Subject: Unmanned sprayer for our steep blocks

Hello,

We are the workshop of a growers' co-operative. We want to build our own unmanned helicopter with coaxial rotors for spraying vineyards and terraces where tractors can't go. Our flying teams will need about 40 machines a year, and we will assemble and repair them ourselves.

Each machine must carry a payload of 70 kg and take off at no more than 250 kg. It needs room for at least 35 L of spray liquid, spread in one sortie of 25 minutes or less, and 30 minutes of flying between refuels or recharges. Our mixing station fills through a nozzle 80 mm across.

The landing spots are small, so the rotors may sweep no more than 4 m. With the blades off, the machine must roll into a van bay 2.0 m long, 1.2 m wide and 1.75 m high.

It works outdoors from -5 to 40 °C, in dust and spray mist, and gets hosed down. We start and stop it in wind up to 8 m/s. Touch-downs at 0.8 m/s on rough headland must leave no lasting bend. A single failure in the power plant must still allow a controlled landing, if need be after the liquid is released. Someone standing beside it must be able to stop the power while the steering stays alive.

We can spend about €55,000 on parts for each machine and about €40,000 on tooling for the whole project. Processes and suppliers are yours to propose.

Regards,
Workshop lead

The designer's answer:

**What 250 kg asks of a 4 m circle**

Thrust in a hover at the limit is 250 × 9.81 = 2.45 kN. I choose 3.6 m rotors, a disc of 10.2 m². The ideal power is 2,450^1.5 / √(2 × 1.225 × 10.2) = 24 kW. Blade drag adds about 7.5 kW, so with losses the engines must give about 35 kW.

The full 4 m would save some power. But the tips of two stacked rotors can approach each other, and longer blades use up that gap, as shown below.

**Petrol, and two engines on one gear train**

Thirty minutes at 35 kW is 17.5 kWh, or about 88 kg of battery at 0.2 kWh/kg. With 70 kg aboard and about 97 kg of everything else, only 83 kg is left. Petrol wins.

One 50 kW engine would be simpler, but its failure leaves nothing. An engine for each rotor would lose half the lift and all torque balance. Instead, two bought 25 kW Wankel engines drive both rotors together. Each has a centrifugal clutch with a freewheel, so a stopped engine doesn't drag. Each also has its own fuel pump in the tank, because the failure of a shared one would stop both.

Each engine gives 40 N m at 6,000 rpm. A toothed belt (30 to 54 teeth) and bevel gears (14 to 50) reduce this by 6.43, to 933 rpm and 257 N m per engine. Each pinion meshes with two facing crown gears, so the rotors turn oppositely at exactly equal speed.

The inner shaft is 42CrMo4, 35 mm outside and 18 mm inside. Its weakest driven section is the 30.1 mm waist beside the spline: 257 N m over 4,670 mm³ is 55 MPa. The outer shaft is 50 mm.

**Keeping the blades apart**

A hingeless hub would send blade bending into the slender mast on every turn, so both hubs teeter. They stand 343 mm apart, and the stops decide whether that is enough. At 4.5° in opposite senses the blade axes at the tips stay 343 − 2 × 1,800 × sin 4.5° = 61 mm apart. At 6° they would strike. With 4 m rotors, 4.5° would leave only 29 mm.

Flight needs about 3.5° of flapping by my estimate, so the stops can't come in much either. The swashplates can tilt 8°, and the flight computer limits them to 4.5°. Rubber pads centre the hubs when wind catches slow blades.

**Carrying 15.5 kN at each blade root**

A blade of about 1.7 kg, balanced near 0.95 m, pulls 1.7 × 0.95 × 97.7² ≈ 15.5 kN.
- Two M8 bolts in double shear see 15,500 / (4 × 50) = 77 MPa.
- The thrust bearing is rated at 39 kN static.
- Hooks on two 7075 cheeks carry the pull across the hub, so the cheek screws only clamp.
- Rotor torque loads each teeter bush with 257 / (2 × 0.031) = 4.1 kN, or 23 MPa on 18 × 10 mm.

Moulded composite blades would need heated tools. I use an extruded 6061 spar with a solid nose, bonded 0.3 mm skins and a foam core. A 200 mm plug backs the root.

**Steering without wires in turning parts**

Separate servos on the upper rotor would need slip rings. Three fixed servos move the lower swashplate instead, and three tie rods pass its motion to the upper one. A fourth servo lifts a rod through the hollow inner shaft. The rod changes the upper blades' pitch, which gives yaw.

I estimate 500 N at each swashplate rod. On a 36 mm arm that is 18 N m. Yaw needs about 430 N on 46 mm, or 20 N m, which would leave a 20 N m servo no margin. All four servos are therefore rated at 30 N m, with 45 N m peak, at a cost of about 0.6 kg.

The sliders are acetal and run dry on the shafts. The steady bearing between the shafts has a 0.02 mm press in its aluminium collar. About 40 K of warming releases that (0.02 / (47 × 11 × 10⁻⁶)), so a snap ring holds it.

**A frame our welders can repair**

The frame is S355 square tube, 25 × 1.5 mm, with sleeves welded in wherever a screw would crush it. Engines stand fore and aft of the mast. Stainless firewalls separate them from the fuel tank below the gearbox.

The rear bow carries 475 / 685 of the weight. At 250 kg each rear leg takes 850 N at 338 mm from its saddle, and 287 N m on a 28 × 4 mm tube is 180 MPa. S355 would yield at about 2 g, so the bows are normalised 42CrMo4. Bows and skids are welded into one undercarriage, which clamps on and can be replaced whole.

**Liquid beside the mast**

Two lift-out cans of about 20 L ride on trays at the sides, on aluminium outriggers. With the full 70 kg, each end of an outrigger takes 172 N at 231 mm, or 40 N m. That is about 44 MPa at its screw holes.

Each can has a 96 mm mouth and a well in the floor. Hoses lead from the wells to a pump, a strainer and a boom with two 1 L/min nozzles. Forty litres last 20 minutes.

**Processes for forty a year**

The tooling budget rules out injection moulds and die casting, and hand-laid fairings would cost labour every time. The fairing is therefore two rotomoulded polypropylene shells, 3 mm thick, with routed slots. They part at the mast, so neither has to pass over the rotors. The cans and fuel tank are rotomoulded HDPE.

Gearbox housings are turned and milled from 6061, which needs no patterns. Gears are 16MnCr5, milled, carburised and superfinished. Sheet parts are laser cut and folded. Engines, clutches, belts, bearings, servos and electronics are bought, except for a power board of our own.

**Looms, assembly and service**

Cables follow the frame, away from the silencers. The stop button, or the radio's cut-off line, pulls in two relays that cut both engines, while the servos stay powered. A key switch isolates the battery.

Assembly runs upward: frame, tank, undercarriage, gearbox, engines with their belts already hung on, then swashplates and hubs in turn. The electronics shelves, fairing, boom, cans and blades follow. Two bolts free each blade for transport.

**Check against the brief**

- Payload 70 kg: met in flight, with 44 MPa on the outriggers against about 115 MPa beside their welds; the cans use about 40 kg of it. A touch-down adds 3.4 g to the 1 g of flight and makes about 190 MPa, so those welds must start 30 mm clear of the screw holes.
- Take-off 250 kg: met on estimate. The parts add up to about 138 kg empty. With 9 kg of fuel and 70 kg of payload that is 217 kg.
- Liquid 35 L: met, about 40 L.
- Sortie 25 minutes: met, 20 minutes at rated nozzle flow.
- Flying 30 minutes: to be tested. 8.7 kg of fuel at about 14 kg/h gives 37 minutes.
- Filling nozzle 80 mm: met, 96 mm mouth.
- Rotor sweep 4 m: met, 3.6 m.
- Van bay: met, about 1.68 × 1.09 × 1.56 m when held level on its handling wheels. That leaves 0.19 m for raising the upper hub.
- -5 to 40 °C, dust, mist and hosing: to be tested.
- Starting and stopping in 8 m/s wind: to be tested. I expect the hubs to tilt under 2°.
- Touch-down at 0.8 m/s: not shown. A rear leg springs about 5.5 mm under its 850 N, so even with the rotors still lifting it meets 0.8 / √(9.81 × 0.0055) = 3.4 g, or 620 MPa. Normalised 42CrMo4 yields at about 650 MPa, so the bows must be quenched and tempered, then drop-tested.
- Power failure: missed. Each engine has its own fuel pump, so a failed pump stops only one. If both stop, as on dirty fuel, only an untested autorotation is left. Both engines and all servos also hang on one battery and one pair of wires, and if either fails, the steering dies too. The power board must therefore get a second battery on wires of its own, joined through diodes, at a cost of about 2 kg. The gear train is shared too: a seized pinion would stop both rotors, so the lives of its gears and bearings must be worked out. If one engine stops at full payload, a hover at 217 kg needs about 27 kW before losses, the other gives 25 kW, and nothing releases the liquid faster than the nozzles' 2 L/min. With the whole payload gone, 147 kg needs about 18 kW before losses; that case is to be tested. Each can must get a quick dump valve. With those 40 kg gone, 177 kg needs about 22 kW before losses and 24 kW with them, but air at 40 °C leaves the engine only about 23 kW. Either the engines must be stronger or the other 30 kg must drop too, and a landing on one engine must also be tested, at 40 °C. The valve's bore, air inlet and release have yet to be worked out: through 50 mm, 20 L under a head of 0.2 m start at about 2.4 L/s and take 2 × 20 / 2.4 = 17 s, and the machine sinks meanwhile.
- Outside stop: met by radio. The button lies about 1.5 m inside the tips of a rotor only 1.1 m above the ground, so nobody can safely reach it while the rotors turn. Each machine therefore comes with a hand-held stop transmitter, which works the radio's cut-off line and is carried outside the tips from the first start on. It is tried before each start, because a dead link wouldn't stop the engines.
- Parts and tooling cost: not costed. Quotes for 40 a year must be added up against €55,000 and €40,000 before release. Rotomoulding, extruded spars, welded steel tube and housings without patterns serve it.

These weak spots stay open:
- With the hubs on opposite stops at extreme pitch, only about 21 mm remains between rigid blades. The upper hub must be raised by what blade bending demands, yet to be worked out, with shafts that keep the modes off 31 Hz.
- The mast's estimated bending modes, 25 to 37 Hz, bracket the 31 Hz of blade passing. They must be measured tied down.
- The spar may see 195 MPa, so its fatigue life must be proved. No blade may fly until cycled root samples have set its life; if short, the spar must thicken.
- Yaw authority shrinks to about 1° one way at the ends of collective, so the yaw rod needs a longer stroke.
- The cans sit 85 mm ahead of the mast, so a loaded hover uses about 2.6° of the 4.5° tilt. The trays must move aft unless the remaining 1.9° proves enough in gusts.

None of these changes, from the dump valves and the second battery to the raised upper hub, is in the model that follows yet, and all of them hold up its release.

design.py (build123d, millimetres) builds the pieces and their assembly, and ends with product, the parts list, where each made piece names the folder of its shop programs. Part 1 of 5:

FILE: design.py
"""Coaxial crop-spraying unmanned helicopter. The mast is the z axis, the nose points to -y."""

import functools
import math

from build123d import *


SKIN, SKIN_FOOT, COLLAR_TOP, COLLAR_D, COLLAR_BLEND, SEAM_GAP, SHOULDER_R = 3, 266, 1038, 246, 6, 0.5, 48
SIDE_X, SIDE_Z, SIDE_LEAN = 212, 500, 4  # half width at the seam at that height; above it the sides lean in
SKIRT_X, SKIRT_Z, SKIRT_LEAN = 219, 318, -10  # the same for the cheeks, which tuck under; a screw sits at that height behind the cans
ROOF = [(-218, 994, 70), (150, 965, 60)]
CHIN_FOOT, CHIN_SLOPE, CHIN_LONG = Vector(-784, 291), 44, 128
CHIN_WAY = Vector(1, 0).rotate(Axis.Z, 180 - CHIN_SLOPE)
# Side view, (y, z, corner radius), from the belly over the chin and the roof to the tail
BODY_PROFILE = [(-400, 205, 200), *[(p.X, p.Y, r) for p, r in ((CHIN_FOOT, 60), (CHIN_FOOT + CHIN_WAY * CHIN_LONG, 130))], (-902, 466, 80), (-803, 593, 300), (-692, 655, 600), (-338, 784, 110), *ROOF,
                (236, 920, 80), (420, 900, 200), (570, 810, 150), (772, 776, 80), (786, 570, 200), (672, 430, 300), (560, 205, 80)]
# The sides' control net: y, how far the upper side and the cheek are drawn in, how far the side rounds off toward its top and bottom, and the height and rise of the ridge over the cheek.
# The ridge runs out into the nose
SIDE_ROWS = [
    (-1140, 122, 140, 0, 410, 0), (-1020, 102, 114, 0, 414, 0), (-900, 82, 88, 0, 426, 0), (-780, 62, 61, 0, 454, 18), (-660, 43, 34, 0, 484, 34), (-540, 26, 14, 0, 504, 40), (-420, 12, 0, 0, 511, 40), (-300, 4, 0, 0, 506, 37),
    (-180, 0, 0, 0, 494, 33), (-60, 0, 0, 0, 479, 33), (60, 0, 0, 0, 466, 32), (180, 0, 0, 0, 454, 26), (300, 0, 5, 0, 442, 14), (420, 3, 20, 14, 430, 4), (540, 8, 36, 20, 420, 0), (660, 15, 52, 24, 420, 0),
    (780, 27, 70, 26, 420, 0), (900, 44, 90, 28, 420, 0), (1020, 64, 112, 30, 420, 0),
]
FRONT_SLOPE = 38  # brow and nose slots are routed square to this slope
FRONT_SLOTS = [  # (y, z) of a row, its columns, and the slot's width and height
    ((-262, 904), (37, 87, 137), (27, 64)), ((-302, 836), (37, 87, 137), (27, 54)),
    ((-700, 646), (0, 42, 84), (24, 60)), ((-764, 609), (0, 42, 84), (24, 54)), ((-825, 560), (0, 42, 84), (24, 56)),
]
SIDE_SLOT, SIDE_SLOT_Z = (26, 62), (846, 836)
FRONT_SIDE_SLOTS, REAR_SIDE_SLOTS = (-50, -99, -148, -197), (96, 156, 216, 276, 336)
LOW_SLOT, LOW_SLOT_PITCH, LOW_SLOT_DROP = (24, 32), 60, 13
LOW_SLOT_ROWS = [(300, 622), (260, 580), (220, 538)]
SEAM_SCREW_Y, SEAM_SCREWS = 12, (545, 613, 681, 749, 817, 885)
SHOULDER_SCREW_ANGLE = 24
CHIN_WIDE, CHIN_CORNER_UP, CHIN_SCREW_UP, CHIN_SCREWS, CHIN_PLATE_BEND = 180, 18, 32, (-80, -58, 0, 58, 80), -560
AERIAL_AT, AERIAL_HOLE, AERIAL_LENGTH = (160, 676), 12.4, 380
STOP_AT, MASTER_AT, SWITCH_HOLE, FILLER_OPENING = (160, 740), (160, 690), 16.4, (-66, 588, 72, 80)
TAIL_Y, TAIL_SLOT, TAIL_SLOTS = 774, (30, 64), [(x, z) for z in (600, 680) for x in (24, 68, 112)]  # let the rear radiator's air out

# ---- Rotors; a hub's x runs along the blades, y along the teeter axis, z = 0 on the blade axis
ROTOR_R, CHORD, THICKNESS, BLADE_WALL = 1800, 125, 0.12, 1.7
SPAR_CELL, SPAR_STEP, SPAR_BACK, CORE_BACK = (18, 44.6), 38, 46, 114  # from the leading edge; solid nose and light tail balance the blade at its quarter chord
BLADE_SKIN, GLUE_LINE = 0.3, 0.1
LOWER_HUB_Z, UPPER_HUB_Z = 1102, 1445
LOWER_AZIMUTH, UPPER_AZIMUTH, BLADE_PITCH = 38.4, -33.6, 4
UNDERSLING, TEETER = 21, 4.5  # the stops lie beyond the flapping of flight, and keep the two rotors' tips apart when the hubs teeter in opposite senses
PAD, PAD_T, PAD_POCKET, PAD_Z = (26, 12), 10, (32, 18, 6.5), -14  # rubber springs centre the hub and take up its whole travel
TEETER_BUSH, TEETER_SEAT, TEETER_BOSS = (18, 20, 10), 22, (34, 4)
PRECONE = 0.5  # eases the lift's moment on the roots; the blades' sag at rest, about 20, is left out
BLOCK_X, BLOCK_Y, BLOCK_FOOT, BLOCK_TOP, NECK_FOOT = 57.9, 71.8, -21, 35, -52  # the spindles' flanges stop on the block's foot
CHEEK_IN, CHEEK_T, CHEEK_END = 37, 8, 50
HOOK_AT, HOOK_HIGH = 45, 3  # the cheeks hook over the spindles' flanges and take the blades' pull; the screws only clamp
SPINDLE_SCREWS = [(39, 18), (39, -18)]
SPINDLE_IN, SPINDLE_FACE, SPINDLE_HIGH = 32, 48, 52
# A blade pulls 15.5 kN and bends its spindle with 165 N m: 3.9 kN on each needle bearing and 85 MPa at the journal's fillet
ROOT_CUP, NOSE_CUP, NOSE_D, GRIP_BEARINGS, NEEDLE_WIDE, JOURNAL_FILLET = (30, 37), (20, 26), 15, (50, 92.5), 12, 2  # HK3012, and HK2012 on an inner ring
THRUST_BEARING, THRUST_AT, SPINDLE_RING_T, TAB_T, TAB_REACH = (25, 42, 11), 66, 2, 1.25, 10.8  # 51105, and tab washer MB5
SPINDLE_RING_AT, SPINDLE_END = THRUST_AT + THRUST_BEARING[2], GRIP_BEARINGS[1] + NEEDLE_WIDE
SPINDLE_NUT_AT, GLAND_FACE, GLAND_THREAD, GLAND_NOSE, GLAND_LOCK_AT = SPINDLE_RING_AT + SPINDLE_RING_T + TAB_T, SPINDLE_FACE + 1.5, 45, 42.8, 63.8
GRIP_MOUTH, FORK_ROOT, GRIP_END = 53, 125, 208
FORK_GAP, FORK_HIGH, BLADE_BOLTS = 20, 34, (143, 194)
BLADE_ROOT, ROOT_LENGTH, ROOT_T, TIP_T = 130, 102, FORK_GAP - 0.1, 4
PLUG_LENGTH = 200  # it runs on past the root plates, and backs the spar where the lift bends it most
HORN_T, HORN_SEAT, HORN_FOOT, HORN_SCREWS, HORN_BALL = 12, 19, 96.5, (111, 120.5), (10, 78)

# ---- Controls
# The flight computer moves the yaw rod with the collective, which gives both rotors the same pitch
COLLECTIVE, SWASH_TILT, COLLECTIVE_PITCH, CYCLIC_PITCH = (-8, 13), 8, (-2, 14), 6
FLIGHT_TILT = 4.5  # the flight computer's limit inside the swashplate's travel, at any collective: it keeps the hubs off their teeter stops
PIVOT_BUSH, EYE_LIP, CLIP_SLOT, CLIP_GROOVES = (6, 8, 10), 1, 2.65, {80: 76.5, 65: 62}  # grooves to DIN 471
DRIVE_DOGS, DRIVE_DOG_Z, COLLAR_DOGS, DOG_HOLE = (45, -45), -6, (90, 270), 4.1  # dog points enter the shafts, and clock each collar to its hub
DRIVE_COLLAR_TOP, STEADY_BEARING, STEADY_AT = 11, (35, 47, 7), 1  # the 6807 between the shafts; heights from the drive collar's pivots
SNAP_RING, SNAP_GROOVE, SNAP_AT = (1.5, 2.3, 10), (48.2, 1.6), STEADY_AT + STEADY_BEARING[2]  # SB47 (thick, wide, gap) keeps it in when the warm collar has let go of it
BALL_D, BALL_WIDE, EYE_T = 14, 16, 6.5  # the scissors' spherical bearings
ROD_THREAD, ROD_BALL_D, ROD_BALL_WIDE, ROD_EYE, ROD_END_LENGTH, ROD_ENGAGED = 5, 11, 11, (15, 5), 27, 8  # M5 rod ends with wide balls
ROD_D, TIE_ROD_D = 8, 7
LOWER_SWASH_Z, UPPER_SWASH_Z, RING_DROP = 990, 1224, 26  # tilt centres; the outer rings lie lower
TIE_R, TIE_ANGLES = 88, (135, 225, 315)  # three rods fix the upper plate without strain: two opposite ones lift it, and the third tilts it
BALANCE_ANGLE, BALANCE_WIDE, ACCESS_ANGLE, ACCESS_D = 22, 120, 16, 10  # a lobe on the lower star balances the third rod and the tie ring's scissor; the key reaches the retainer's screws through it
LOWER_LINK_R, LOWER_LINK_ANGLES, UPPER_LINK_R = 56, (292.5, 112.5), 44
LOWER_SCISSOR_R, UPPER_SCISSOR_R, PHASE_BALL_R = 96, 48, 76
SERVO_BALL_R, SERVO_ANGLES, STAY_BALL_R, STAY_ANGLE = 76, (0, 120, 240), 92, 180
LOWER_RING_BEARING, UPPER_RING_BEARING = (80, 100, 10), (65, 85, 10)
LOWER_SPHERE, UPPER_SPHERE = (55, 66, 72), (40, 50, 56)  # bore, ball, outside
RETAINER_T, RETAINER_ANGLES = 1.5, (54, 150, 234, 330)
SHORT_ARM, UPPER_ARM, LONG_ARM, SHORT_LINK, UPPER_LINK, LONG_LINK = 38, 31, 64, 44, 38, 152
TONGUE, ARM_WIDE, ARM_T = 12, 27.8, 11
DRIVE_PIVOT, UPPER_PIVOT, STAY_PIVOT_R = (40, 1160), (29, 1278), 60
LEVER_Z, LEVER_PIVOT, LEVER_IN, LEVER_T = 1512, 37, 63.4, 11.8
LEVER_BUSH, LEVER_THREAD, LEVER_SEAT, LEVER_HEEL = (10, 12, 10), 8, 14, 18  # rod and link pull on opposite faces of the lever, and bend its pin
GUIDE_PINS = [(-20, 24), (20, -24)]
SERVO_ARM, YAW_ARM, SERVO_AXIS_HIGH, SERVO_FACE = 36, 46, 62, 22
SERVO_FEET = [(-12, 50), (-12, 86), (12, 86)]  # across and along the servo's axis
YAW_BEARING_TOP, YAW_PIVOT = -132, -163  # below the gear centre
YAW_HOUSING_T, YAW_LID_T, YAW_SCREW_R = 21, 4, 16.5

# ---- Gearbox; heights from the gear centre
GEAR_Z, MODULE, PINION_TEETH, CROWN_TEETH = 730, 4, 14, 50
FACE_WIDTH, PRESSURE_ANGLE, ADDENDUM, DEDENDUM, BACKLASH = 24, 25, 3.6, 4.7, 0.28  # carburised, then superfinished; the backlash takes up the quench's movement
CONE_LENGTH = MODULE * math.hypot(PINION_TEETH, CROWN_TEETH) / 2
CROWN_WEB, CROWN_BACK, CROWN_BORE, CROWN_SCREW_R = 31, 40, 100, 60  # the screws' tips stay inside the gear hubs, clear of tower and sump
CASE_HALF, CASE_BORE, CASE_PAD, COVER_T, COVER_D, COVER_SCREW_R = 54, 206, 116, 7, 244, 113
CASE_FOOT_Y, CASE_FOOT_T, DECK_T = 60, 14, 5
TOWER_TOP, TOWER_BEARINGS, STAY_SCREW_R = 186, (56, 160), 46
FOOT_BEARING, SUMP_FOOT, FOOT_SCREW_R, SHAFT_FOOT = -83.8, -86, 39, -105
GEAR_HUB_END, OUTER_D, OUTER_BORE, INNER_D, INNER_BORE, SLIDE_PLAY = 16, 50, 37, 35, 18, 0.08  # the mast's first bending modes lie well above the rotors' 15.5 Hz
OUTER_SPLINE, INNER_SPLINE = (48, 49.7, 46), (33, 34.7, 31)  # involute splines: teeth, the shaft's tip circle, the hub's bore; 20 MPa on the flanks with half of them bearing
SPLINE_MODULE, SPLINE_ANGLE, SPLINE_SHIFT, SPLINE_PLAY, HOB_RUN = 1, 25, -0.15, 0.06, 13
COLLAR_BORE, OUTER_NOSE, OUTER_END = INNER_D + 0.04, 42, 25  # the outer shaft ends that far above its upper spline
TIGHT, CUP_TIGHT, SOFT_TIGHT = 0.02, 0.05, 0.08  # press of a ball bearing and of a needle cup in aluminium, and of a plastic piece
HOT_TIGHT = {80: 0.055, 62: 0.045, 52: 0.04}  # the gearbox's bearings are shrunk in, and stay tight at the cooled oil's 80 C
SPIGOT_PLAY, ACETAL_PLAY, LEAD_IN, SHIM_T = 0.1, 0.22, 0.5, 0.5
PINION_BEARINGS, CARTRIDGE_D, CARTRIDGE_SCREW_R = (107, 145), 66, 40
LOWER_HUB, UPPER_HUB = LOWER_HUB_Z - GEAR_Z, UPPER_HUB_Z - GEAR_Z
SHAFT_TOP = UPPER_HUB + BLOCK_TOP + 9
KEY_WIDE, KEY_HIGH, KEY_LONG, KEY_SUNK = 8, 5, 32, 3  # DIN 6885-3

# ---- Engines and belts; distances from the mast
BELT_PITCH, BELT_TEETH, BELT_WIDE, BELT_CENTRES = 8, 120, 40, 310.5
CLUTCH_TEETH, PULLEY_TEETH, PULLEY_AT, PULLEY_WIDE, PULLEY_BORE = 30, 54, 172, 45, 24
PULLEY_SEAT = PULLEY_BORE - 0.02
GROOVE_D, BELT_LAND, BELT_BACK = 5.9, 0.69, 1.55  # HTD 8M, each side of the pitch line
BELT_TOOTH = [(0.96, 3.17), (2.2, 1.9), (2.8, 0)]
ENGINE_Z = GEAR_Z - BELT_CENTRES
MOUNT_X, MOUNT_Y, MOUNT_HIGH, ENGINE_FOOT_T = 100, (290, 440), 30, 10
MOUNT_BODY = 15  # the balanced Wankel engines stand on solid steel studs, whose nuts lower them to tension the belts
SILENCER_AT, SILENCER_D, SILENCER_LUG_T = (0, 503, -88), 64, 2
FAN_SHIELD, FAN_SHIELD_Z, FAN_SHIELD_SCREWS = (240, 62, 72), 374, [(x, 346) for x in (45, -45)]
EXHAUST_PORT, INTAKE_TOP, TAIL_PIPE = (86, 365, -15), (-30, 365, 140), (-70, 516)
SHIELD_T, SIDE_SHIELD, SIDE_SHIELD_AT, CROSS_SHIELD_Y, CROSS_SHIELD_HIGH = 1, (180, 174), (415, 353), 464, 45
RADIATOR, FAN_D, SHROUD = (280, 260, 45), 210, 20  # the shroud spreads the fan's air over the whole core, which sheds about 11 kW in a hover at full weight
RADIATOR_Z, SPIGOT_X, RADIATOR_SCREWS = 490, 125, [(x, z) for x in (130, -130) for z in (105, -105)]
ENGINE_RPM, ENGINE_TORQUE = 6000, 40
BEVEL_RATIO = CROWN_TEETH / PINION_TEETH
RATIO = BEVEL_RATIO * PULLEY_TEETH / CLUTCH_TEETH

# ---- Frame
TUBE, TUBE_WALL, RAIL_X, POST_Y = 25, 1.5, 140, 140
FRAME_FOOT, LONGERON_HALF, RAIL_HALF, BRACE_RUN = 262, 545, 390, 270
FRAME_DECK, RAIL_TOP, CROSS_LENGTH = FRAME_FOOT + TUBE, GEAR_Z - CASE_HALF, 2 * RAIL_X - TUBE
RAIL_FOOT = RAIL_TOP - TUBE
CRUSH_D, TAPPED_D = 16, 11  # welded sleeves: no screw squeezes a bare frame tube
CRUSH_HOLE, TAPPED_HOLE = CRUSH_D + 0.1, TAPPED_D + 0.1
FIREWALL_T, FIREWALL_Z, FIREWALL_HIGH, FIREWALL_BOLTS = 0.5, 413, 240, (330, 480)
SHEET_T, BRACKET_T, STRIP_T = 2, 3, 5
SHELF_Y, SHELF_DEEP, SHELF_BOLT = 315, 150, 62
RADIATOR_BOLT_Y, BELLY_PLATE_Y = 522, -345
FUEL_TANK, FUEL_NECK, FUEL_FILLER_D, FUEL_PUMP_D, FUEL_STRAP_Y = (240, 250, 214), (60, -66), 44, 24, (-16, 70)
PAN_Z, PAN_T = FRAME_FOOT + 8, 1.5
# Boxed units: middle on their plate, size, and the pitch of their two M5 screws along x
COMPUTER, RADIO, RECEIVER = ((0, 0), (110, 84, 42), 90), ((95, 0), (56, 84, 24), 40), ((-95, 0), (60, 60, 22), 36)
BATTERY, BOARD_BOX, OIL_COOLER = ((-78, 0), (96, 140, 96), 70), ((50, 20), (120, 136, 64), 136), ((0, 495), (170, 70, 110), 140)
PUMP, STRAINER, ALTIMETER = ((0, 0), (160, 70, 62), 100), ((-70, 0), (98, 98, 112), 40), ((80, 0), (60, 56, 20), 40)
BOARD, BOARD_T, BOARD_CORNER, BOARD_HOLES, BOARD_LIFT, BOX_WALL, PORT_Z = (104, 120), 1.6, 3, (94, 110), 11, 2.5, 53

# ---- Undercarriage
SKID_X, SKID_D, SKID_HEEL, SKID_TOE, TOE_LENGTH, TOE_ANGLE = 478, 30, 345, -772, 125, 32
BOW_D, BOW_Y, BOW_Z, LEG_ANGLE, BEND_R = 28, (-475, 210), 240, 49, 88
SKID_WALL, BOW_WALL = 2, 4
BOW_TIES = (-272, -239)
LEG_LENGTH = (BOW_Z - SKID_D / 2) / math.sin(math.radians(LEG_ANGLE))
BOW_HALF = SKID_X - LEG_LENGTH * math.cos(math.radians(LEG_ANGLE))
CLAMP_BOLT = 21
WHEEL_AT, WHEEL_D, WHEEL_WIDE = (389, 266, 30), 140, 34  # stowed flat behind the rear legs
WHEEL_HUB, AXLE_HIGH = (-5, 18.5), 21.5  # the hub is offset, so its nut lies within the tyre; in their sockets the wheels lift the skids 33

# ---- Spray gear
CAN, CAN_AT, CAN_R, TANK_WALL = (234, 436, 222), (371, -85), 36, 3
CAN_RIBS, CAN_NECK_Y, CAN_FILLER_D, STRAP_Y, TAP_Z = (-72, -24, 24, 72), -35, 96, 120, 32
CAN_GROOVE_R, CAN_GROOVE_DEEP = 18, 7
HANDLE_LUG, HANDLE_Y, HANDLE_Z, HANDLE_PIN, HANDLE_SOCKET = (84, 30, 26), 51, 11, (6, 20), 8  # the handle swings on two pins in the ends of a moulded lug
HANDLE_WIDE, HANDLE_REACH = 114, 50
CAN_PIP_R, CAN_PIP_HIGH, CAN_PIP_Z = 16, 3, 176
CAN_WELL = (60, 16)  # the outlet's well in the floor, straight under the mouth
TRAY_HIGH, MAT_T, STRAP_WIDE = 38, 3, 25
CAN_FOOT = FRAME_FOOT + SHEET_T + MAT_T
OUTRIGGER_Y, OUTRIGGER_HALF, OUTRIGGER_WALL, TRAY_BOLT = (-250, 80), 490, 3, 62
WEB_SPAN, WEB_FOOT, GUSSET_X, GUSSET_WIDE, GUSSET_TIP, DECK_SPAN = (158, 484), 228, 297, 88, 166, (156, 246)
BOOM_Z, BOOM_D, BOOM_WALL, BOOM_HALF, BOOM_FEEDS = 210, 14, 1.5, 490, (-212, 420)
BOOM_CLIP_D, BOOM_CLIP_DROP, BOOM_CLIP_T, COCK_ANGLE = 18, 19, 4, 36

ON_FLOOR = (Align.CENTER, Align.CENTER, Align.MIN)
HANGING = (Align.CENTER, Align.CENTER, Align.MAX)


# ======== Sketch helpers
def sin(angle):
    return math.sin(math.radians(angle))


def cos(angle):
    return math.cos(math.radians(angle))


def both(*sizes):
    return [side * size for side in (-1, 1) for size in sizes]


def polar(radius, angle, z=0):
    return Vector(radius * cos(angle), radius * sin(angle), z)


def outline(corners):
    """A sketch through corners (u, v), or (u, v, radius) where they are rounded."""
    if sum(a[0] * b[1] - a[1] * b[0] for a, b in zip(corners, [*corners[1:], corners[0]])) < 0:
        corners = corners[::-1]
    with BuildSketch() as sketch:
        Polygon(*[c[:2] for c in corners], align=None)
        for u, v, radius in (c for c in corners if len(c) > 2 and c[2]):
            fillet(sketch.vertices().sort_by_distance((u, v, 0))[0], radius)
    return sketch.sketch


def frame(origin, z_dir=(0, 0, 1), x_dir=None):
    return Plane(origin, x_dir=x_dir, z_dir=z_dir).location


def spin(angle, z=0):
    return Location((0, 0, z), (0, 0, angle))


def radial(radius, angle, z=0):
    """Facing outward from the z axis."""
    return frame(polar(radius, angle, z), polar(1, angle), (0, 0, 1))


def circle_of(radius, count, z=0, start=0):
    return [Pos(polar(radius, start + 360 * k / count, z)) for k in range(count)]


def within(outer, *inner):
    """Every inner place in every outer one."""
    return [a * b for a in outer for b in inner]


FLIP = Rot(180, 0, 0)
ALONG_X, ALONG_Y = frame((0, 0, 0), (1, 0, 0), (0, 1, 0)), frame((0, 0, 0), (0, 1, 0), (0, 0, 1))


def holes(d, depth, places):
    """Holes into the part being built, down each place's z."""
    with Locations(*places):
        Cylinder(d / 2, depth, align=HANGING, mode=Mode.SUBTRACT)


def bosses(d, high, places):
    with Locations(*places):
        Cylinder(d / 2, high, align=ON_FLOOR)


def bores(d, depth, places):
    """Holes with a lead-in chamfer."""
    holes(d, depth, places)
    with Locations(*places):
        Cone(d / 2, d / 2 + LEAD_IN, LEAD_IN, align=HANGING, mode=Mode.SUBTRACT)


def lathe(outside, inside=(), edge=0.5):
    """Revolves steps (diameter, from, to) about z, with the outer corners chamfered. A fourth size makes a step a cone."""
    side = lambda steps: [p for d, z0, z1, *cone in steps for p in ((d / 2, z0), ((cone or [d])[0] / 2, z1))]
    points = side(outside) + side(inside or [(0, outside[0][1], outside[-1][2])])[::-1]
    points = [Vector(p) for k, p in enumerate(points) if p != points[k - 1]]
    turns = [(b, b - a, c - b) for a, b, c in zip([points[-1], *points], points, [*points[1:], points[0]])]
    corners = [b for b, u, v in turns if b.X > 0 and min(u.length, v.length) > 2.1 * edge and u.normalized().cross(v.normalized()).Z > 0.99]
    with BuildSketch(Plane.XZ) as half:
        Polygon(*points, align=None)
        if edge and corners:
            chamfer([half.vertices().sort_by_distance(b)[0] for b in corners], edge)
    revolve(half.sketch, Axis.Z)


def turned(outside, inside=(), edge=0.5):
    with BuildPart() as piece:
        lathe(outside, inside, edge)
    return piece.part


def ring(bore, outside, high, edge=0.3):
    return turned([(outside, 0, high)], [(bore, 0, high)], edge)


def star(d, arms, wide, blend=5.5):
    """A disc with straight arms (reach, angle), blended into it."""
    with BuildSketch() as sketch:
        Circle(d / 2)
        for reach, angle, *_ in arms:
            Rectangle(reach, wide, rotation=angle, align=(Align.MIN, Align.CENTER))
        fillet([v for v in sketch.vertices() if abs(math.hypot(v.X, v.Y) - d / 2) < 0.01 and abs(v.Y) > 0.01], blend)
    return sketch.sketch


def key_seat(d, z):
    """The pocket for a key in a shaft, toward +x."""
    with BuildSketch(Plane((d / 2 - KEY_SUNK, 0, z), x_dir=(0, 0, 1), z_dir=(1, 0, 0))) as seat:
        SlotOverall(KEY_LONG, KEY_WIDE)
    extrude(seat.sketch, KEY_HIGH, mode=Mode.SUBTRACT)


def keyway_reach(d):
    return d / 2 + KEY_HIGH - KEY_SUNK + 0.2


def keyway(d):
    Box(keyway_reach(d), KEY_WIDE, 600, align=(Align.MIN, Align.CENTER, Align.CENTER), mode=Mode.SUBTRACT)


def key_place(d, z):
    return radial(d / 2 - KEY_SUNK, 0, z)


def spline_root(spline):
    return round(SPLINE_MODULE * (spline[0] - 2.5 + 2 * SPLINE_SHIFT), 2)


@functools.cache
def spline_section(spline, hub=False):
    """The outline of a splined shaft, or of its hub's bore, with a tooth toward +x."""
    teeth, tip, _ = spline
    base, involute = SPLINE_MODULE * teeth * cos(SPLINE_ANGLE), lambda a: math.tan(a) - a
    thick = math.pi / 2 + 2 * SPLINE_SHIFT * math.tan(math.radians(SPLINE_ANGLE)) - (0 if hub else SPLINE_PLAY / SPLINE_MODULE)
    low, high = spline_root(spline), tip + 0.3 * hub
    flank = [(d / 2, math.degrees(thick / teeth + involute(math.radians(SPLINE_ANGLE)) - involute(math.acos(base / d)))) for d in (low, (low + high) / 2, high)]
    flanks = [Edge.make_three_point_arc(*[polar(r, 360 * k / teeth + side * half) for r, half in flank[::-side]]) for k in range(teeth) for side in (-1, 1)]
    with BuildSketch() as section:
        add(Face(Wire([edge for a, b in zip(flanks, [*flanks[1:], flanks[0]]) for edge in (a, Edge.make_line(a @ 1, b @ 0))])))
    return section.sketch


def spline_seat(spline, end, shoulder):
    """Lathe steps from a splined seat's end to its shoulder, with the waist that the hob runs out in."""
    way, waist = math.copysign(1, shoulder - end), spline_root(spline) - 0.1
    marks = [(end, spline[1]), (shoulder - way * (HOB_RUN + 3), spline[1]), (shoulder - way * HOB_RUN, waist), (shoulder, waist)][::int(way)]
    return [(d0, z0, z1, d1) for (z0, d0), (z1, d1) in zip(marks, marks[1:])]


def spline_teeth(spline, start, end):
    with BuildSketch(Plane.XY.offset(start)) as gaps:
        Circle(spline[1] / 2 + 2)
        add(spline_section(spline), mode=Mode.SUBTRACT)
    extrude(gaps.sketch, end - start, dir=(0, 0, 1), mode=Mode.SUBTRACT)


def splined_bore(spline):
    extrude(spline_section(spline, hub=True), 100, both=True, mode=Mode.SUBTRACT)


# ======== Fairing
def leaning(z, half_width=SIDE_X, at=SIDE_Z, lean=SIDE_LEAN):
    return half_width - (z - at) * math.tan(math.radians(lean))


SIDE, SKIRT = (SIDE_X, SIDE_Z, SIDE_LEAN), (SKIRT_X, SKIRT_Z, SKIRT_LEAN)


def side_poles(y, side_in, cheek_in, barrel, crest, rise):
    """The right side's control points at one row, from the bottom up: skirt, cheek, ridge, flare and upper side."""
    side = lambda z: leaning(z) - side_in - barrel * ((z - 600) / 300) ** 2
    skirt = [(leaning(z, *SKIRT) - cheek_in, z) for z in (180, 250, 345, 365)]
    hollow = max(skirt[-1][0] + 2, side(crest) + rise - 20) if rise else (skirt[-1][0] + side(crest)) / 2
    ridge = [(hollow, crest - 28), (hollow, crest - 16), (side(crest) + rise, crest - 2), (side(crest) + 0.7 * rise, crest + 16)]
    return [Vector(x, y, z) for x, z in skirt + ridge + [(side(z), z) for z in (crest + 42, crest + 66, 660, 850, 1040)]]


@functools.cache
def fairing_sides(inset):
    """What lies between the two sides, lofted from nose to tail."""
    net = [side_poles(*row) for row in SIDE_ROWS]
    sections = []
    for before, row, after in zip(net, net[1:], net[2:]):
        poles = [(a + b * 4 + c) / 6 for a, b, c in zip(before, row, after)]
        for k, (below, above) in enumerate(zip([poles[0], *poles], [*poles[1:], poles[-1]])):
            out = Vector(0, 1, 0).cross(above - below).normalized()
            poles[k] -= out * inset / out.dot((after[k] - before[k]).cross(above - below).normalized())
        knots = [0, 0, 0, *range(len(poles) - 2), *[len(poles) - 3] * 3]
        right, left = [Edge.make_bspline([(side * p.X, p.Y, p.Z) for p in poles[::side]], knots, 3) for side in (1, -1)]
        sections.append(Face(Wire([right, Edge.make_line(right @ 1, left @ 0), left, Edge.make_line(left @ 1, right @ 0)])))
    with BuildPart() as sides:
        loft(sections)
    return sides.part


@functools.cache
def fairing_form(inset):
    """The whole fairing as one solid: its side view cut to the sides, the shoulders rounded, and the mast collar. inset gives the room inside."""
    sides = fairing_sides(inset)
    with BuildPart() as form:
        with BuildSketch(Plane.YZ):
            add(outline(BODY_PROFILE))
            if inset:
                offset(amount=-inset)
        extrude(amount=300, both=True)
        add(sides, mode=Mode.INTERSECT)
        fillet(form.faces().filter_by(GeomType.BSPLINE).edges(), SHOULDER_R - inset)
        bosses(COLLAR_D - 2 * inset, 120 - inset, [(0, 0, COLLAR_TOP - 100)])
        fillet(form.edges(Select.NEW), COLLAR_BLEND + inset)
        fillet(form.edges().filter_by(GeomType.CIRCLE).sort_by(Axis.Z)[-1], 12 - inset)
    return form.part


def side_plane(y, z, wall=SIDE):
    """On the outside of the right wall where it is flat, facing out."""
    return Plane((leaning(z, *wall), y, z), x_dir=(0, 1, 0), z_dir=(cos(wall[2]), 0, sin(wall[2])))


def slope_plane(y, z):
    """On the centre line of the front, facing out."""
    return Plane((0, y, z), x_dir=(1, 0, 0), z_dir=(0, -sin(FRONT_SLOPE), cos(FRONT_SLOPE)))


def side_slots(end):
    """(y, z, width, height) of the cooling slots in a side wall; end is -1 at the front, 1 at the rear."""
    high = [(y, SIDE_SLOT_Z[end > 0], *SIDE_SLOT) for y in (FRONT_SIDE_SLOTS if end < 0 else REAR_SIDE_SLOTS)]
    return high + [(y + k * LOW_SLOT_PITCH, z - k * LOW_SLOT_DROP, *LOW_SLOT) for y, z in LOW_SLOT_ROWS for k in range(4) if end > 0]


def shoulder_plane(y):
    """On the outside of the right shoulder beside the seam, facing out."""
    (y0, z0, _), (y1, z1, _) = ROOF
    roof = Plane((0, y0, z0), z_dir=(0, z0 - z1, y1 - y0))
    axis = roof.offset(-SHOULDER_R).intersect(side_plane(0, SIDE_Z).offset(-SHOULDER_R))
    along = axis.direction / axis.direction.Y
    out = along.cross(Vector(-sin(SHOULDER_SCREW_ANGLE), 0, cos(SHOULDER_SCREW_ANGLE))).normalized()
    return Plane(axis.position + along * (y - axis.position.Y) + out * SHOULDER_R, x_dir=along, z_dir=out)


def fairing_screws(end):
    return [side_plane(end * SEAM_SCREW_Y, z) for z in SEAM_SCREWS] + [side_plane(OUTRIGGER_Y[end > 0], SKIRT_Z, SKIRT), shoulder_plane(end * SEAM_SCREW_Y)]


def mirrored(plane):
    """The same place on the left wall."""
    other = lambda v: (-v.X, v.Y, v.Z)
    return Plane(other(plane.origin), x_dir=other(plane.x_dir), z_dir=other(plane.z_dir))


def fairing_slots(end):
    """For each side that a shell is routed from: the slots as (place, width, height)."""
    on_side = lambda way, y, z: frame((way * (leaning(z) - 10), y, z - 2), (way * cos(SKIRT_LEAN), 0, -sin(SKIRT_LEAN)), (0, 1, 0))
    slots = {side: [(on_side(way, y, z), wide, high) for y, z, wide, high in side_slots(end) + [FILLER_OPENING] * (end < 0 < way)] for side, way in (("left", -1), ("right", 1))}
    if end < 0:
        return {**slots, "front": [(slope_plane(*row) * Pos(x, 0), *size) for row, columns, size in FRONT_SLOTS for x in sorted(set(both(*columns)))]}
    return {**slots, "tail": [(Plane.XZ.offset(-TAIL_Y) * Pos(x, z), *TAIL_SLOT) for column, z in TAIL_SLOTS for x in both(column)]}


def fairing_holes(end):
    """(plane, diameter) of a shell's drilled holes."""
    screws = [(wall, 5) for plane in fairing_screws(end) for wall in (plane, mirrored(plane))]
    if end < 0:
        return screws + [(Plane(seat), 5) for seat in CHIN_SEATS]
    return screws + [(side_plane(*STOP_AT), SWITCH_HOLE), (side_plane(*MASTER_AT), SWITCH_HOLE), (mirrored(side_plane(*AERIAL_AT)), AERIAL_HOLE)]


def on_chin(x, rise):
    """On the outside of the chin, facing out."""
    spot = CHIN_FOOT + CHIN_WAY * rise
    return frame((x, spot.X, spot.Y), (0, -sin(CHIN_SLOPE), -cos(CHIN_SLOPE)), (1, 0, 0))


CHIN_SEATS = [on_chin(x, CHIN_SCREW_UP) for x in CHIN_SCREWS]


@functools.cache
def slot_cutter(wide, high):
    with BuildPart() as cutter:
        with BuildSketch():
            SlotOverall(high, wide, rotation=90)
        extrude(amount=32, both=True)
    return cutter.part


def fairing_half(end, spare=0):
    """The block between seam, foot and collar top that one shell lies in."""
    with BuildPart() as block:
        with Locations((0, end * (500 + SEAM_GAP / 2 - spare), SKIN_FOOT - spare)):
            Box(600, 1000, COLLAR_TOP - SKIN_FOOT + 2 * spare, align=ON_FLOOR)
    return block.part


def fairing_shell(end):
    block, outside, room = fairing_half(end), fairing_form(0), fairing_form(SKIN)
    openings = [place * slot_cutter(wide, high) for slots in fairing_slots(end).values() for place, wide, high in slots] + [plane * Cylinder(d / 2, 4 * SKIN) for plane, d in fairing_holes(end)]
    with BuildPart() as shell:
        add(block)
        add(outside, mode=Mode.INTERSECT)
        add(room, mode=Mode.SUBTRACT)
        add(openings, mode=Mode.SUBTRACT)
    return shell.part


def make_front_fairing():
    return fairing_shell(-1)


def make_rear_fairing():
    return fairing_shell(1)


def make_shoulder_tab():  # ties the front and rear shoulders together
    radius = SHOULDER_R - SKIN
    with BuildPart() as tab:
        Box(44, 12, STRIP_T + 1, align=HANGING)
        with Locations(Pos(0, 0, -radius) * ALONG_X):
            Cylinder(radius, 44, rotation=(0, 0, -90), mode=Mode.INTERSECT)
        holes(4, STRIP_T + 1, circle_of(SEAM_SCREW_Y, 2))
    return tab.part


def half_thickness(s):
    """NACA 0012 at s behind the leading edge, opened for the two skins that meet at the trailing edge."""
    t = s / CHORD
    return 5 * THICKNESS * CHORD * (0.2969 * math.sqrt(t) - 0.126 * t - 0.3516 * t**2 + 0.2843 * t**3 - 0.1036 * t**4) + (BLADE_SKIN + GLUE_LINE / 2) * t**2


def contour(s, depth=0):
    return CHORD / 4 - s, half_thickness(s) - depth


SKIN_ARC = Edge.make_three_point_arc(*[contour(s) for s in (SPAR_STEP, (SPAR_STEP + CHORD) / 2, CHORD)])


def blade_tail(front, back, depth=0):
    """The section between two stations behind the spar's step, at a depth under the skins' outside."""
    middle, radius = SKIN_ARC.arc_center, SKIN_ARC.radius - depth
    top = [(x, middle.Y + math.sqrt(radius**2 - (x - middle.X) ** 2)) for x in (CHORD / 4 - s for s in (front, (front + back) / 2, back))]
    with BuildSketch() as section:
        with BuildLine():
            upper, lower = ThreePointArc(*top), ThreePointArc(*[(x, -y) for x, y in top[::-1]])
            Line(upper @ 1, lower @ 0)
            Line(lower @ 1, upper @ 0)
        make_face()
    return section.sketch


def aerofoil(grow=0, back=CHORD, rebate=0):
    top = [contour(SPAR_STEP * (1 - cos(a)), -grow) for a in range(10, 91, 10)]
    with BuildSketch() as section:
        with BuildLine():
            nose = Spline(*[(x, -y) for x, y in top[::-1]], (CHORD / 4 + grow, 0), *top)
            Line(nose @ 1, nose @ 0)
        make_face()
        add(blade_tail(SPAR_STEP, back, rebate - grow))
    return section.sketch


def blade_cell(front, back, play=0):
    top = [contour(front + play + (back - front - 2 * play) * k / 4, BLADE_WALL + play) for k in range(5)]
    with BuildSketch() as cell:
        with BuildLine():
            upper, lower = Spline(*top), Spline(*[(x, -y) for x, y in top])
            Line(upper @ 0, lower @ 0)
            Line(upper @ 1, lower @ 1)
        make_face()
        fillet(cell.vertices(), 1)
    return cell.sketch


def bolt_holes(d):
    holes(d, 60, [frame((0, 30, z), (0, 1, 0)) for z in BLADE_BOLTS])


BLADE_LENGTH = ROTOR_R - TIP_T - BLADE_ROOT


def make_blade():
    """The spar, rebated for the skins."""
    with BuildPart() as blade:
        with BuildSketch(Plane.XY.offset(BLADE_ROOT)):
            add(aerofoil(back=SPAR_BACK, rebate=BLADE_SKIN + GLUE_LINE))
            add(blade_cell(*SPAR_CELL), mode=Mode.SUBTRACT)
        extrude(amount=BLADE_LENGTH, dir=(0, 0, 1))
        bolt_holes(12)
    return blade.part


def make_blade_skin():
    """About the middle of its length; turned over, it is the other side's."""
    with BuildPart() as skin:
        with BuildSketch():
            add(blade_tail(SPAR_STEP + 2 * GLUE_LINE, CHORD))
            add(blade_tail(SPAR_STEP, CHORD, BLADE_SKIN), mode=Mode.SUBTRACT)
            split(bisect_by=Plane.ZX)
        extrude(amount=BLADE_LENGTH / 2, both=True)
    return skin.part


def make_blade_core():  # rigid closed-cell foam, which leaves no room for water
    with BuildPart() as core:
        extrude(Pos(0, 0, BLADE_ROOT) * blade_tail(SPAR_BACK + GLUE_LINE, CORE_BACK, BLADE_SKIN + GLUE_LINE), BLADE_LENGTH, dir=(0, 0, 1))
    return core.part


def make_root_plug():  # bonded into the spar, with room at its edges for the two extrusions' scatter
    front, back = SPAR_CELL
    with BuildPart() as plug:
        extrude(Pos(0, 0, BLADE_ROOT) * blade_cell(front + 0.3, back - 0.3, 0.12), PLUG_LENGTH, dir=(0, 0, 1))
        bolt_holes(12)
    return plug.part


def root_plate(side):
    with BuildPart() as plate:
        with BuildSketch(Plane.XY.offset(BLADE_ROOT)):
            add(outline([(-26, 0), (22, 0), (22, side * ROOT_T / 2, 1.5), (-26, side * ROOT_T / 2, 1.5)]))
            add(aerofoil(GLUE_LINE), mode=Mode.SUBTRACT)
        extrude(amount=ROOT_LENGTH, dir=(0, 0, 1))
        bolt_holes(12)
    return plate.part


def make_root_plate_a():
    return root_plate(1)


def make_root_plate_b():
    return root_plate(-1)


def make_root_bush():  # 0.13 of play for the adhesive
    return ring(8.1, 11.87, ROOT_T)


def make_tip_cap():
    with BuildPart() as cap:
        extrude(aerofoil(), TIP_T, dir=(0, 0, 1))
        extrude(blade_cell(*SPAR_CELL, 0.2), 20, dir=(0, 0, -1))
        Hole(1.5)  # drains the spar
    return cap.part


# ======== Hubs
TEETER_SEATS = [radial(BLOCK_Y / 2, angle, UNDERSLING) for angle in (90, 270)]


def teeter_block(spline, neck):
    with BuildPart() as block:
        with BuildSketch(Plane.XY.offset(BLOCK_FOOT)):
            RectangleRounded(BLOCK_X, BLOCK_Y, 6)
        extrude(amount=BLOCK_TOP - BLOCK_FOOT)
        if neck:
            bosses(44, BLOCK_FOOT - NECK_FOOT, [(0, 0, NECK_FOOT)])
            bores(COLLAR_BORE, BLOCK_FOOT - NECK_FOOT, [Pos(0, 0, NECK_FOOT) * FLIP])
            holes(6.1, 44, [(x, y, BLOCK_TOP) for x, y in GUIDE_PINS])
        else:
            bores(spline[2], 1, [Pos(0, 0, BLOCK_FOOT) * FLIP])
        Hole(spline[2] / 2)
        bores(*TEETER_BUSH[1:], TEETER_SEATS)
    return block.part


def splined(blank, spline):
    with BuildPart() as hub:
        add(blank)
        splined_bore(spline)
    return hub.part


def make_lower_teeter_block():
    return splined(teeter_block(OUTER_SPLINE, False), OUTER_SPLINE)


def make_upper_teeter_block():
    return splined(teeter_block(INNER_SPLINE, True), INNER_SPLINE)


def make_teeter_pin():  # its collar lies inside the cheek, so it can't come out
    return turned([(TEETER_BUSH[0] - 0.04, -0.6 - TEETER_BUSH[2], -1), (TEETER_SEAT + 5, -1, 0), (TEETER_SEAT + 0.05, 0, CHEEK_T + TEETER_BOSS[1] + 0.5)], edge=0.4)


def make_teeter_pad():  # drawn 0.3 into the block that it presses on
    with BuildPart() as pad:
        with BuildSketch():
            RectangleRounded(*PAD, 2)
        extrude(amount=PAD_T)
    return pad.part


def coned(x, z):
    return x * cos(PRECONE) - z * sin(PRECONE), x * sin(PRECONE) + z * cos(PRECONE)


CHEEK_SCREWS = [(side * x, z) for side in (1, -1) for x, z in (coned(*screw) for screw in SPINDLE_SCREWS)]


def make_hub_cheek():
    with BuildPart() as cheek:
        right = [(14, -38, 14), (CHEEK_END, -26, 7), (CHEEK_END, 26, 7), (14, 44, 14)]
        extrude(Pos(0, 0, -HOOK_HIGH) * outline(right + [(-x, y, r) for x, y, r in right[::-1]]), HOOK_HIGH + CHEEK_T)
        hook = [coned(HOOK_AT, z) for z in (-50, 50)]
        extrude(outline(hook + [(-x, y) for x, y in hook[::-1]]), -HOOK_HIGH, mode=Mode.SUBTRACT)
        bosses(*TEETER_BOSS, [(0, UNDERSLING, CHEEK_T)])
        bores(TEETER_SEAT, CHEEK_T + TEETER_BOSS[1], [Pos(0, UNDERSLING) * FLIP])
        holes(8.5, CHEEK_T, [(x, y, CHEEK_T) for x, y in CHEEK_SCREWS])
    return cheek.part


def spindle_blank(stock=0):
    """stock: left on the needle track for the grinder."""
    journal, taper, seat, nut = ROOT_CUP[0] + stock, THRUST_AT - 3.5 - 0.6 * stock, THRUST_BEARING[0], SPINDLE_NUT_AT
    with BuildPart() as blank:
        lathe([(92, SPINDLE_IN, SPINDLE_FACE), (journal, SPINDLE_FACE, taper), (journal, taper, THRUST_AT - 0.5, seat), (seat, THRUST_AT - 0.5, SPINDLE_RING_AT + 1),
               (22.8, SPINDLE_RING_AT + 1, nut + 0.25), (seat, nut + 0.25, nut + 8.25), (NOSE_CUP[0] - 0.5, nut + 8.25, GRIP_BEARINGS[1]), (NOSE_D + TIGHT, GRIP_BEARINGS[1], SPINDLE_END)])
        fillet(blank.edges().sort_by_distance((-journal / 2, 0, SPINDLE_FACE))[0], JOURNAL_FILLET)
    return blank.part


def make_spindle():
    with BuildPart() as spindle:
        add(spindle_blank())
        Box(2 * CHEEK_IN, SPINDLE_HIGH, 2 * GRIP_END, mode=Mode.INTERSECT)
        with Locations(*[(side * CHEEK_IN, 0, HOOK_AT) for side in (1, -1)]):
            Box(2 * HOOK_HIGH + 0.4, SPINDLE_HIGH, 10, align=ON_FLOOR, mode=Mode.SUBTRACT)
        with BuildSketch(Plane((0, PAD_Z, SPINDLE_IN))):
            RectangleRounded(*PAD_POCKET[:2], 4.2)
        extrude(amount=PAD_POCKET[2], mode=Mode.SUBTRACT)
        with BuildSketch(Plane((TAB_REACH - 0.3, 0, SPINDLE_NUT_AT + 4), x_dir=(0, 0, 1), z_dir=(1, 0, 0))):
            SlotOverall(17, 5.2)
        extrude(amount=5, mode=Mode.SUBTRACT)
        holes(8, 17, [frame((side * CHEEK_IN, y, z), (side, 0, 0)) for side in (1, -1) for z, y in SPINDLE_SCREWS])
    return spindle.part


def gland_blank():
    cup_end = GRIP_BEARINGS[0] + NEEDLE_WIDE
    return turned([(52, GLAND_FACE, GRIP_MOUTH), (GLAND_NOSE, GRIP_MOUTH, GRIP_MOUTH + 2.5), (GLAND_THREAD, GRIP_MOUTH + 2.5, THRUST_AT - 4.5), (GLAND_NOSE, THRUST_AT - 4.5, THRUST_AT)],
                  [(ROOT_CUP[1] - CUP_TIGHT, GLAND_FACE, cup_end), (ROOT_CUP[0] + 1.5, cup_end, THRUST_AT)])

def make_gland():  # M45 x 1.5; it carries the blade's pull to the thrust bearing, and its lock screw bites the plain nose wherever the thread comes tight
    with BuildPart() as gland:
        add(gland_blank())
        Box(50, 60, 200, mode=Mode.INTERSECT)  # spanner flats
    return gland.part


def grip_blank():
    thread_end, nut_end = THRUST_AT + 1, SPINDLE_NUT_AT + 7.75
    return turned([(52, GRIP_MOUTH, 80), (52, 80, FORK_ROOT, 44), (44, FORK_ROOT, GRIP_END, 40)],
                  [(GLAND_THREAD, GRIP_MOUTH, thread_end), (GLAND_THREAD + 0.6, thread_end, thread_end + 3), (43, thread_end + 3, 80), (43, 80, nut_end, 40), (28, nut_end, GRIP_BEARINGS[1] - 0.5),
                   (NOSE_CUP[1] - CUP_TIGHT, GRIP_BEARINGS[1] - 0.5, SPINDLE_END), (22, SPINDLE_END, SPINDLE_END + 1.5), (0, SPINDLE_END + 1.5, GRIP_END)])


def make_blade_grip():
    with BuildPart() as grip:
        add(grip_blank())
        with BuildSketch(Plane.YZ):
            jaw = [(FORK_GAP / 2, FORK_ROOT, 4.2), (FORK_GAP / 2, GRIP_END - 1, 0), (FORK_GAP / 2 + 2, GRIP_END + 1, 0)]
            add(outline(jaw + [(-y, z, r) for y, z, r in jaw[::-1]]))
            for side in (1, -1):
                add(outline([(side * 27, 96), (side * FORK_HIGH / 2, FORK_ROOT + 6, 12), (side * FORK_HIGH / 2, GRIP_END + 5), (side * 27, GRIP_END + 5)]))
        extrude(amount=30, both=True, mode=Mode.SUBTRACT)
        with BuildSketch(Plane.YZ.offset(HORN_SEAT)):  # the groove takes the horn's moment off its screws
            with Locations((0, HORN_FOOT + 20)):
                SlotCenterToCenter(41, HORN_T + 0.1, rotation=90)
        extrude(amount=10, mode=Mode.SUBTRACT)
        holes(5, 16, [radial(HORN_SEAT, 0, z) for z in HORN_SCREWS])
        holes(4, 5, [radial(26, 180, GLAND_LOCK_AT)])
        bolt_holes(8.1)
    return grip.part


def make_pitch_horn():
    tip, reach, back = HORN_BALL[0] + ROD_BALL_WIDE / 2, HORN_BALL[1], HORN_SEAT + 14
    with BuildPart() as horn:
        extrude(outline([(FORK_ROOT + 1, HORN_SEAT), (FORK_ROOT + 1, back, 2), (91, back, 20), (36.5, 69, 10), (31, reach + 6, 4), (tip, reach + 6), (tip, reach - 6), (19.5, reach - 6, 5.5), (81, 29, 10),
                         (HORN_FOOT, 27, 3.5), (HORN_FOOT, HORN_SEAT)]), HORN_T / 2, both=True)
        holes(5.3, 14, [frame((x, back, 0), (0, 1, 0)) for x in HORN_SCREWS])
        holes(ROD_THREAD, 12, [frame((tip, reach, 0), (-1, 0, 0))])
    return horn.part


# ======== Swashplates
def rod_seats(radius, angles):
    """(radius, angle, thread) of the faces that rod ends are screwed to."""
    return [(radius - ROD_BALL_WIDE / 2, angle, ROD_THREAD) for angle in angles]


def scissor_seats(radius, angles):
    return [(radius - BALL_WIDE / 2, angle, 6) for angle in angles]


LOWER_RING_ARMS = rod_seats(TIE_R, TIE_ANGLES) + scissor_seats(LOWER_SCISSOR_R, (90, 270))
LOWER_RING_SEATS = LOWER_RING_ARMS + rod_seats(LOWER_LINK_R, LOWER_LINK_ANGLES)
UPPER_RING_SEATS = rod_seats(UPPER_LINK_R, (90, 270)) + scissor_seats(UPPER_SCISSOR_R, (0, 180))
FIXED_RING_ARMS = rod_seats(SERVO_BALL_R, SERVO_ANGLES) + scissor_seats(STAY_BALL_R, (STAY_ANGLE,))
TIE_RING_ARMS = rod_seats(TIE_R, TIE_ANGLES) + scissor_seats(PHASE_BALL_R, (180,))
LOWER_STAR, UPPER_STAR = (LOWER_RING_BEARING, LOWER_SPHERE, 178), (UPPER_RING_BEARING, UPPER_SPHERE, 88)  # with the diameter of the turned flange


def seat_holes(seats):
    for radius, angle, thread in seats:
        holes(thread, thread + 7, [radial(radius, angle)])


def inner_ring_blank(bearing, sphere, flange):
    seat, low = bearing[0], -RING_DROP - bearing[2] / 2
    end = low - CLIP_SLOT - round(0.075 * seat)  # the land that DIN 471 asks beyond the groove
    return turned([(seat, end, low - CLIP_SLOT), (CLIP_GROOVES[seat], low - CLIP_SLOT, low), (seat, low, low + bearing[2]), (seat + 5, low + bearing[2], -6), (flange, -6, 8)], [(sphere[2] - 4, end, -8), (sphere[2] - TIGHT, -8, 8)], 0.4)


def inner_ring(blank, plan, seats):
    with BuildPart() as piece:
        add(inner_ring_blank(*blank))
        extrude(plan, 50, both=True, mode=Mode.INTERSECT)
        seat_holes(seats)
    return piece.part


def retainer_screws(bearing, z):
    return [Pos(polar(bearing[1] / 2 + 5, angle, z)) for angle in RETAINER_ANGLES]


def outer_ring(bearing, arms):
    seat, top = bearing[1], bearing[2] / 2
    with BuildPart() as piece:
        extrude(Pos(0, 0, top) * star(seat + 20, arms, 14), -12)
        bores(seat, bearing[2], [(0, 0, top)])
        Hole(seat / 2 - 2.5)
        holes(4, 12, retainer_screws(bearing, top))
        seat_holes(arms)
    return piece.part


def retainer(bearing):
    with BuildPart() as plate:
        Cylinder(bearing[1] / 2 + 10, RETAINER_T, align=ON_FLOOR)
        Hole(bearing[1] / 2 - 2.5)
        holes(4.5, RETAINER_T, retainer_screws(bearing, RETAINER_T))
    return plate.part


def make_lower_swash_star():  # an octagon with arms on five corners; the pitch rods sit on two of its flats
    flats, half = LOWER_LINK_R - ROD_BALL_WIDE / 2, BALANCE_WIDE / 2
    with BuildSketch() as plan:
        RegularPolygon(flats, 8, major_radius=False)
        for reach, angle, _ in LOWER_RING_ARMS:
            Rectangle(reach, 14, rotation=angle, align=(Align.MIN, Align.CENTER))
        add(spin(BALANCE_ANGLE) * outline([(0, 0), (flats / 2, -half), (2 * flats, -half), (2 * flats, half), (flats / 2, half)]))
        fillet([v for v in plan.vertices() if math.hypot(v.X, v.Y) < 1.5 * flats], 5.5)
    ring = inner_ring(LOWER_STAR, plan.sketch, LOWER_RING_SEATS)
    with BuildPart() as piece:
        add(ring)
        with Locations(polar(LOWER_RING_BEARING[1] / 2 + 5, ACCESS_ANGLE)):
            Hole(ACCESS_D / 2)
    return piece.part


def make_upper_swash_star():
    with BuildSketch() as plan:
        RectangleRounded(2 * UPPER_SCISSOR_R - BALL_WIDE, 2 * UPPER_LINK_R - ROD_BALL_WIDE, 32)
    return inner_ring(UPPER_STAR, plan.sketch, UPPER_RING_SEATS)


def make_fixed_ring():
    return outer_ring(LOWER_RING_BEARING, FIXED_RING_ARMS)


def make_tie_ring():
    return outer_ring(UPPER_RING_BEARING, TIE_RING_ARMS)


def make_lower_retainer():
    return retainer(LOWER_RING_BEARING)


def make_upper_retainer():
    return retainer(UPPER_RING_BEARING)


def barbed_seat(bore):
    """The barb snaps behind the ball, and holds when the cold has shrunk the press away."""
    return [(bore - 0.4, -17, -14, bore + 0.8), (bore + 0.8, -14, -13), (bore + 0.8, -13, -12.1, bore + SOFT_TIGHT), (bore + SOFT_TIGHT, -12.1, 12)]


def make_lower_slider():
    return turned([*barbed_seat(LOWER_SPHERE[0]), (59, 12, 36)], [(OUTER_D + ACETAL_PLAY, -17, 36)])


def make_upper_slider():
    return turned([*barbed_seat(UPPER_SPHERE[0]), (50, 12, 16), (50, 16, 33, 40)], [(INNER_D + ACETAL_PLAY, -17, 33)])


# ======== Scissors, rods and the yaw head
def scissor_arm(length, fork=29):
    """Forked at both ends; each shoulder screw passes one ear and is tapped into the other."""
    with BuildPart() as arm:
        with BuildSketch():
            with Locations((length / 2, 0)):
                SlotCenterToCenter(length, ARM_T)
        extrude(amount=ARM_WIDE / 2, both=True)
        with BuildSketch(Plane.XZ):
            with Locations((0, 0), (length, 0)):
                RectangleRounded(fork, TONGUE + 0.2, 3.2)
        extrude(amount=ARM_T, both=True, mode=Mode.SUBTRACT)
        holes(6, ARM_WIDE / 2, [(x, 0, ARM_WIDE / 2) for x in (0, length)])
        holes(5, ARM_WIDE / 2, [(x, 0, 0) for x in (0, length)])
    return arm.part


def scissor_link(length):
    """A bushed tongue on the elbow pin at the origin, and an eye whose lip keeps the link on its spherical bearing."""
    half, top = TONGUE / 2, EYE_T / 2 + EYE_LIP
    with BuildPart() as link:
        with BuildSketch():
            add(outline([(-half, -half), (14, -half, 8), (length, -11), (length, 11), (14, half, 8), (-half, half)]))
            with Locations((length, 0)):
                Circle(11)
        extrude(amount=top, both=True)
        Box(TONGUE, TONGUE, TONGUE)
        bores(18 - TIGHT, EYE_T + EYE_LIP, [(length, 0, top)])
        holes(16.5, 2 * top, [(length, 0, top)])
        holes(PIVOT_BUSH[1], TONGUE, [radial(half, 90)])
    return link.part


def make_short_arm():
    return scissor_arm(SHORT_ARM)


def make_upper_arm():
    return scissor_arm(UPPER_ARM, 24)


def make_long_arm():
    return scissor_arm(LONG_ARM)


def make_short_link():
    return scissor_link(SHORT_LINK)


def make_upper_link():
    return scissor_link(UPPER_LINK)


def make_long_link():
    return scissor_link(LONG_LINK)


def pivot_lugs(d, pivot, angles):
    """A disc with tongues for scissor arms, about z = 0."""
    extrude(star(d, [(pivot + 6, a) for a in angles], TONGUE, 2.2), TONGUE / 2, both=True)
    holes(PIVOT_BUSH[1], TONGUE, [spin(a) * frame((pivot, TONGUE / 2, 0), (0, 1, 0)) for a in angles])


def make_drive_collar():  # sits on the outer shaft's nose and carries the bearing between the shafts
    with BuildPart() as collar:
        pivot_lugs(58, DRIVE_PIVOT[0], (90, 180, 270))
        bosses(58, 12 + DRIVE_COLLAR_TOP, [(0, 0, -12)])
        bores(OUTER_NOSE, 12 + DRIVE_COLLAR_TOP, [Pos(0, 0, -12) * FLIP])
        bores(STEADY_BEARING[1] - TIGHT, DRIVE_COLLAR_TOP - STEADY_AT, [(0, 0, DRIVE_COLLAR_TOP)])
        holes(*SNAP_GROOVE, [(0, 0, SNAP_AT + SNAP_GROOVE[1])])
        holes(6, 10, [radial(29.5, a, DRIVE_DOG_Z) for a in DRIVE_DOGS])
    return collar.part


def make_scissor_collar():
    with BuildPart() as collar:
        pivot_lugs(47, UPPER_PIVOT[0], (0, 180))
        bores(COLLAR_BORE, TONGUE, [Pos(0, 0, -TONGUE / 2) * FLIP])
        holes(6, 8, [radial(24, a) for a in COLLAR_DOGS])
    return collar.part
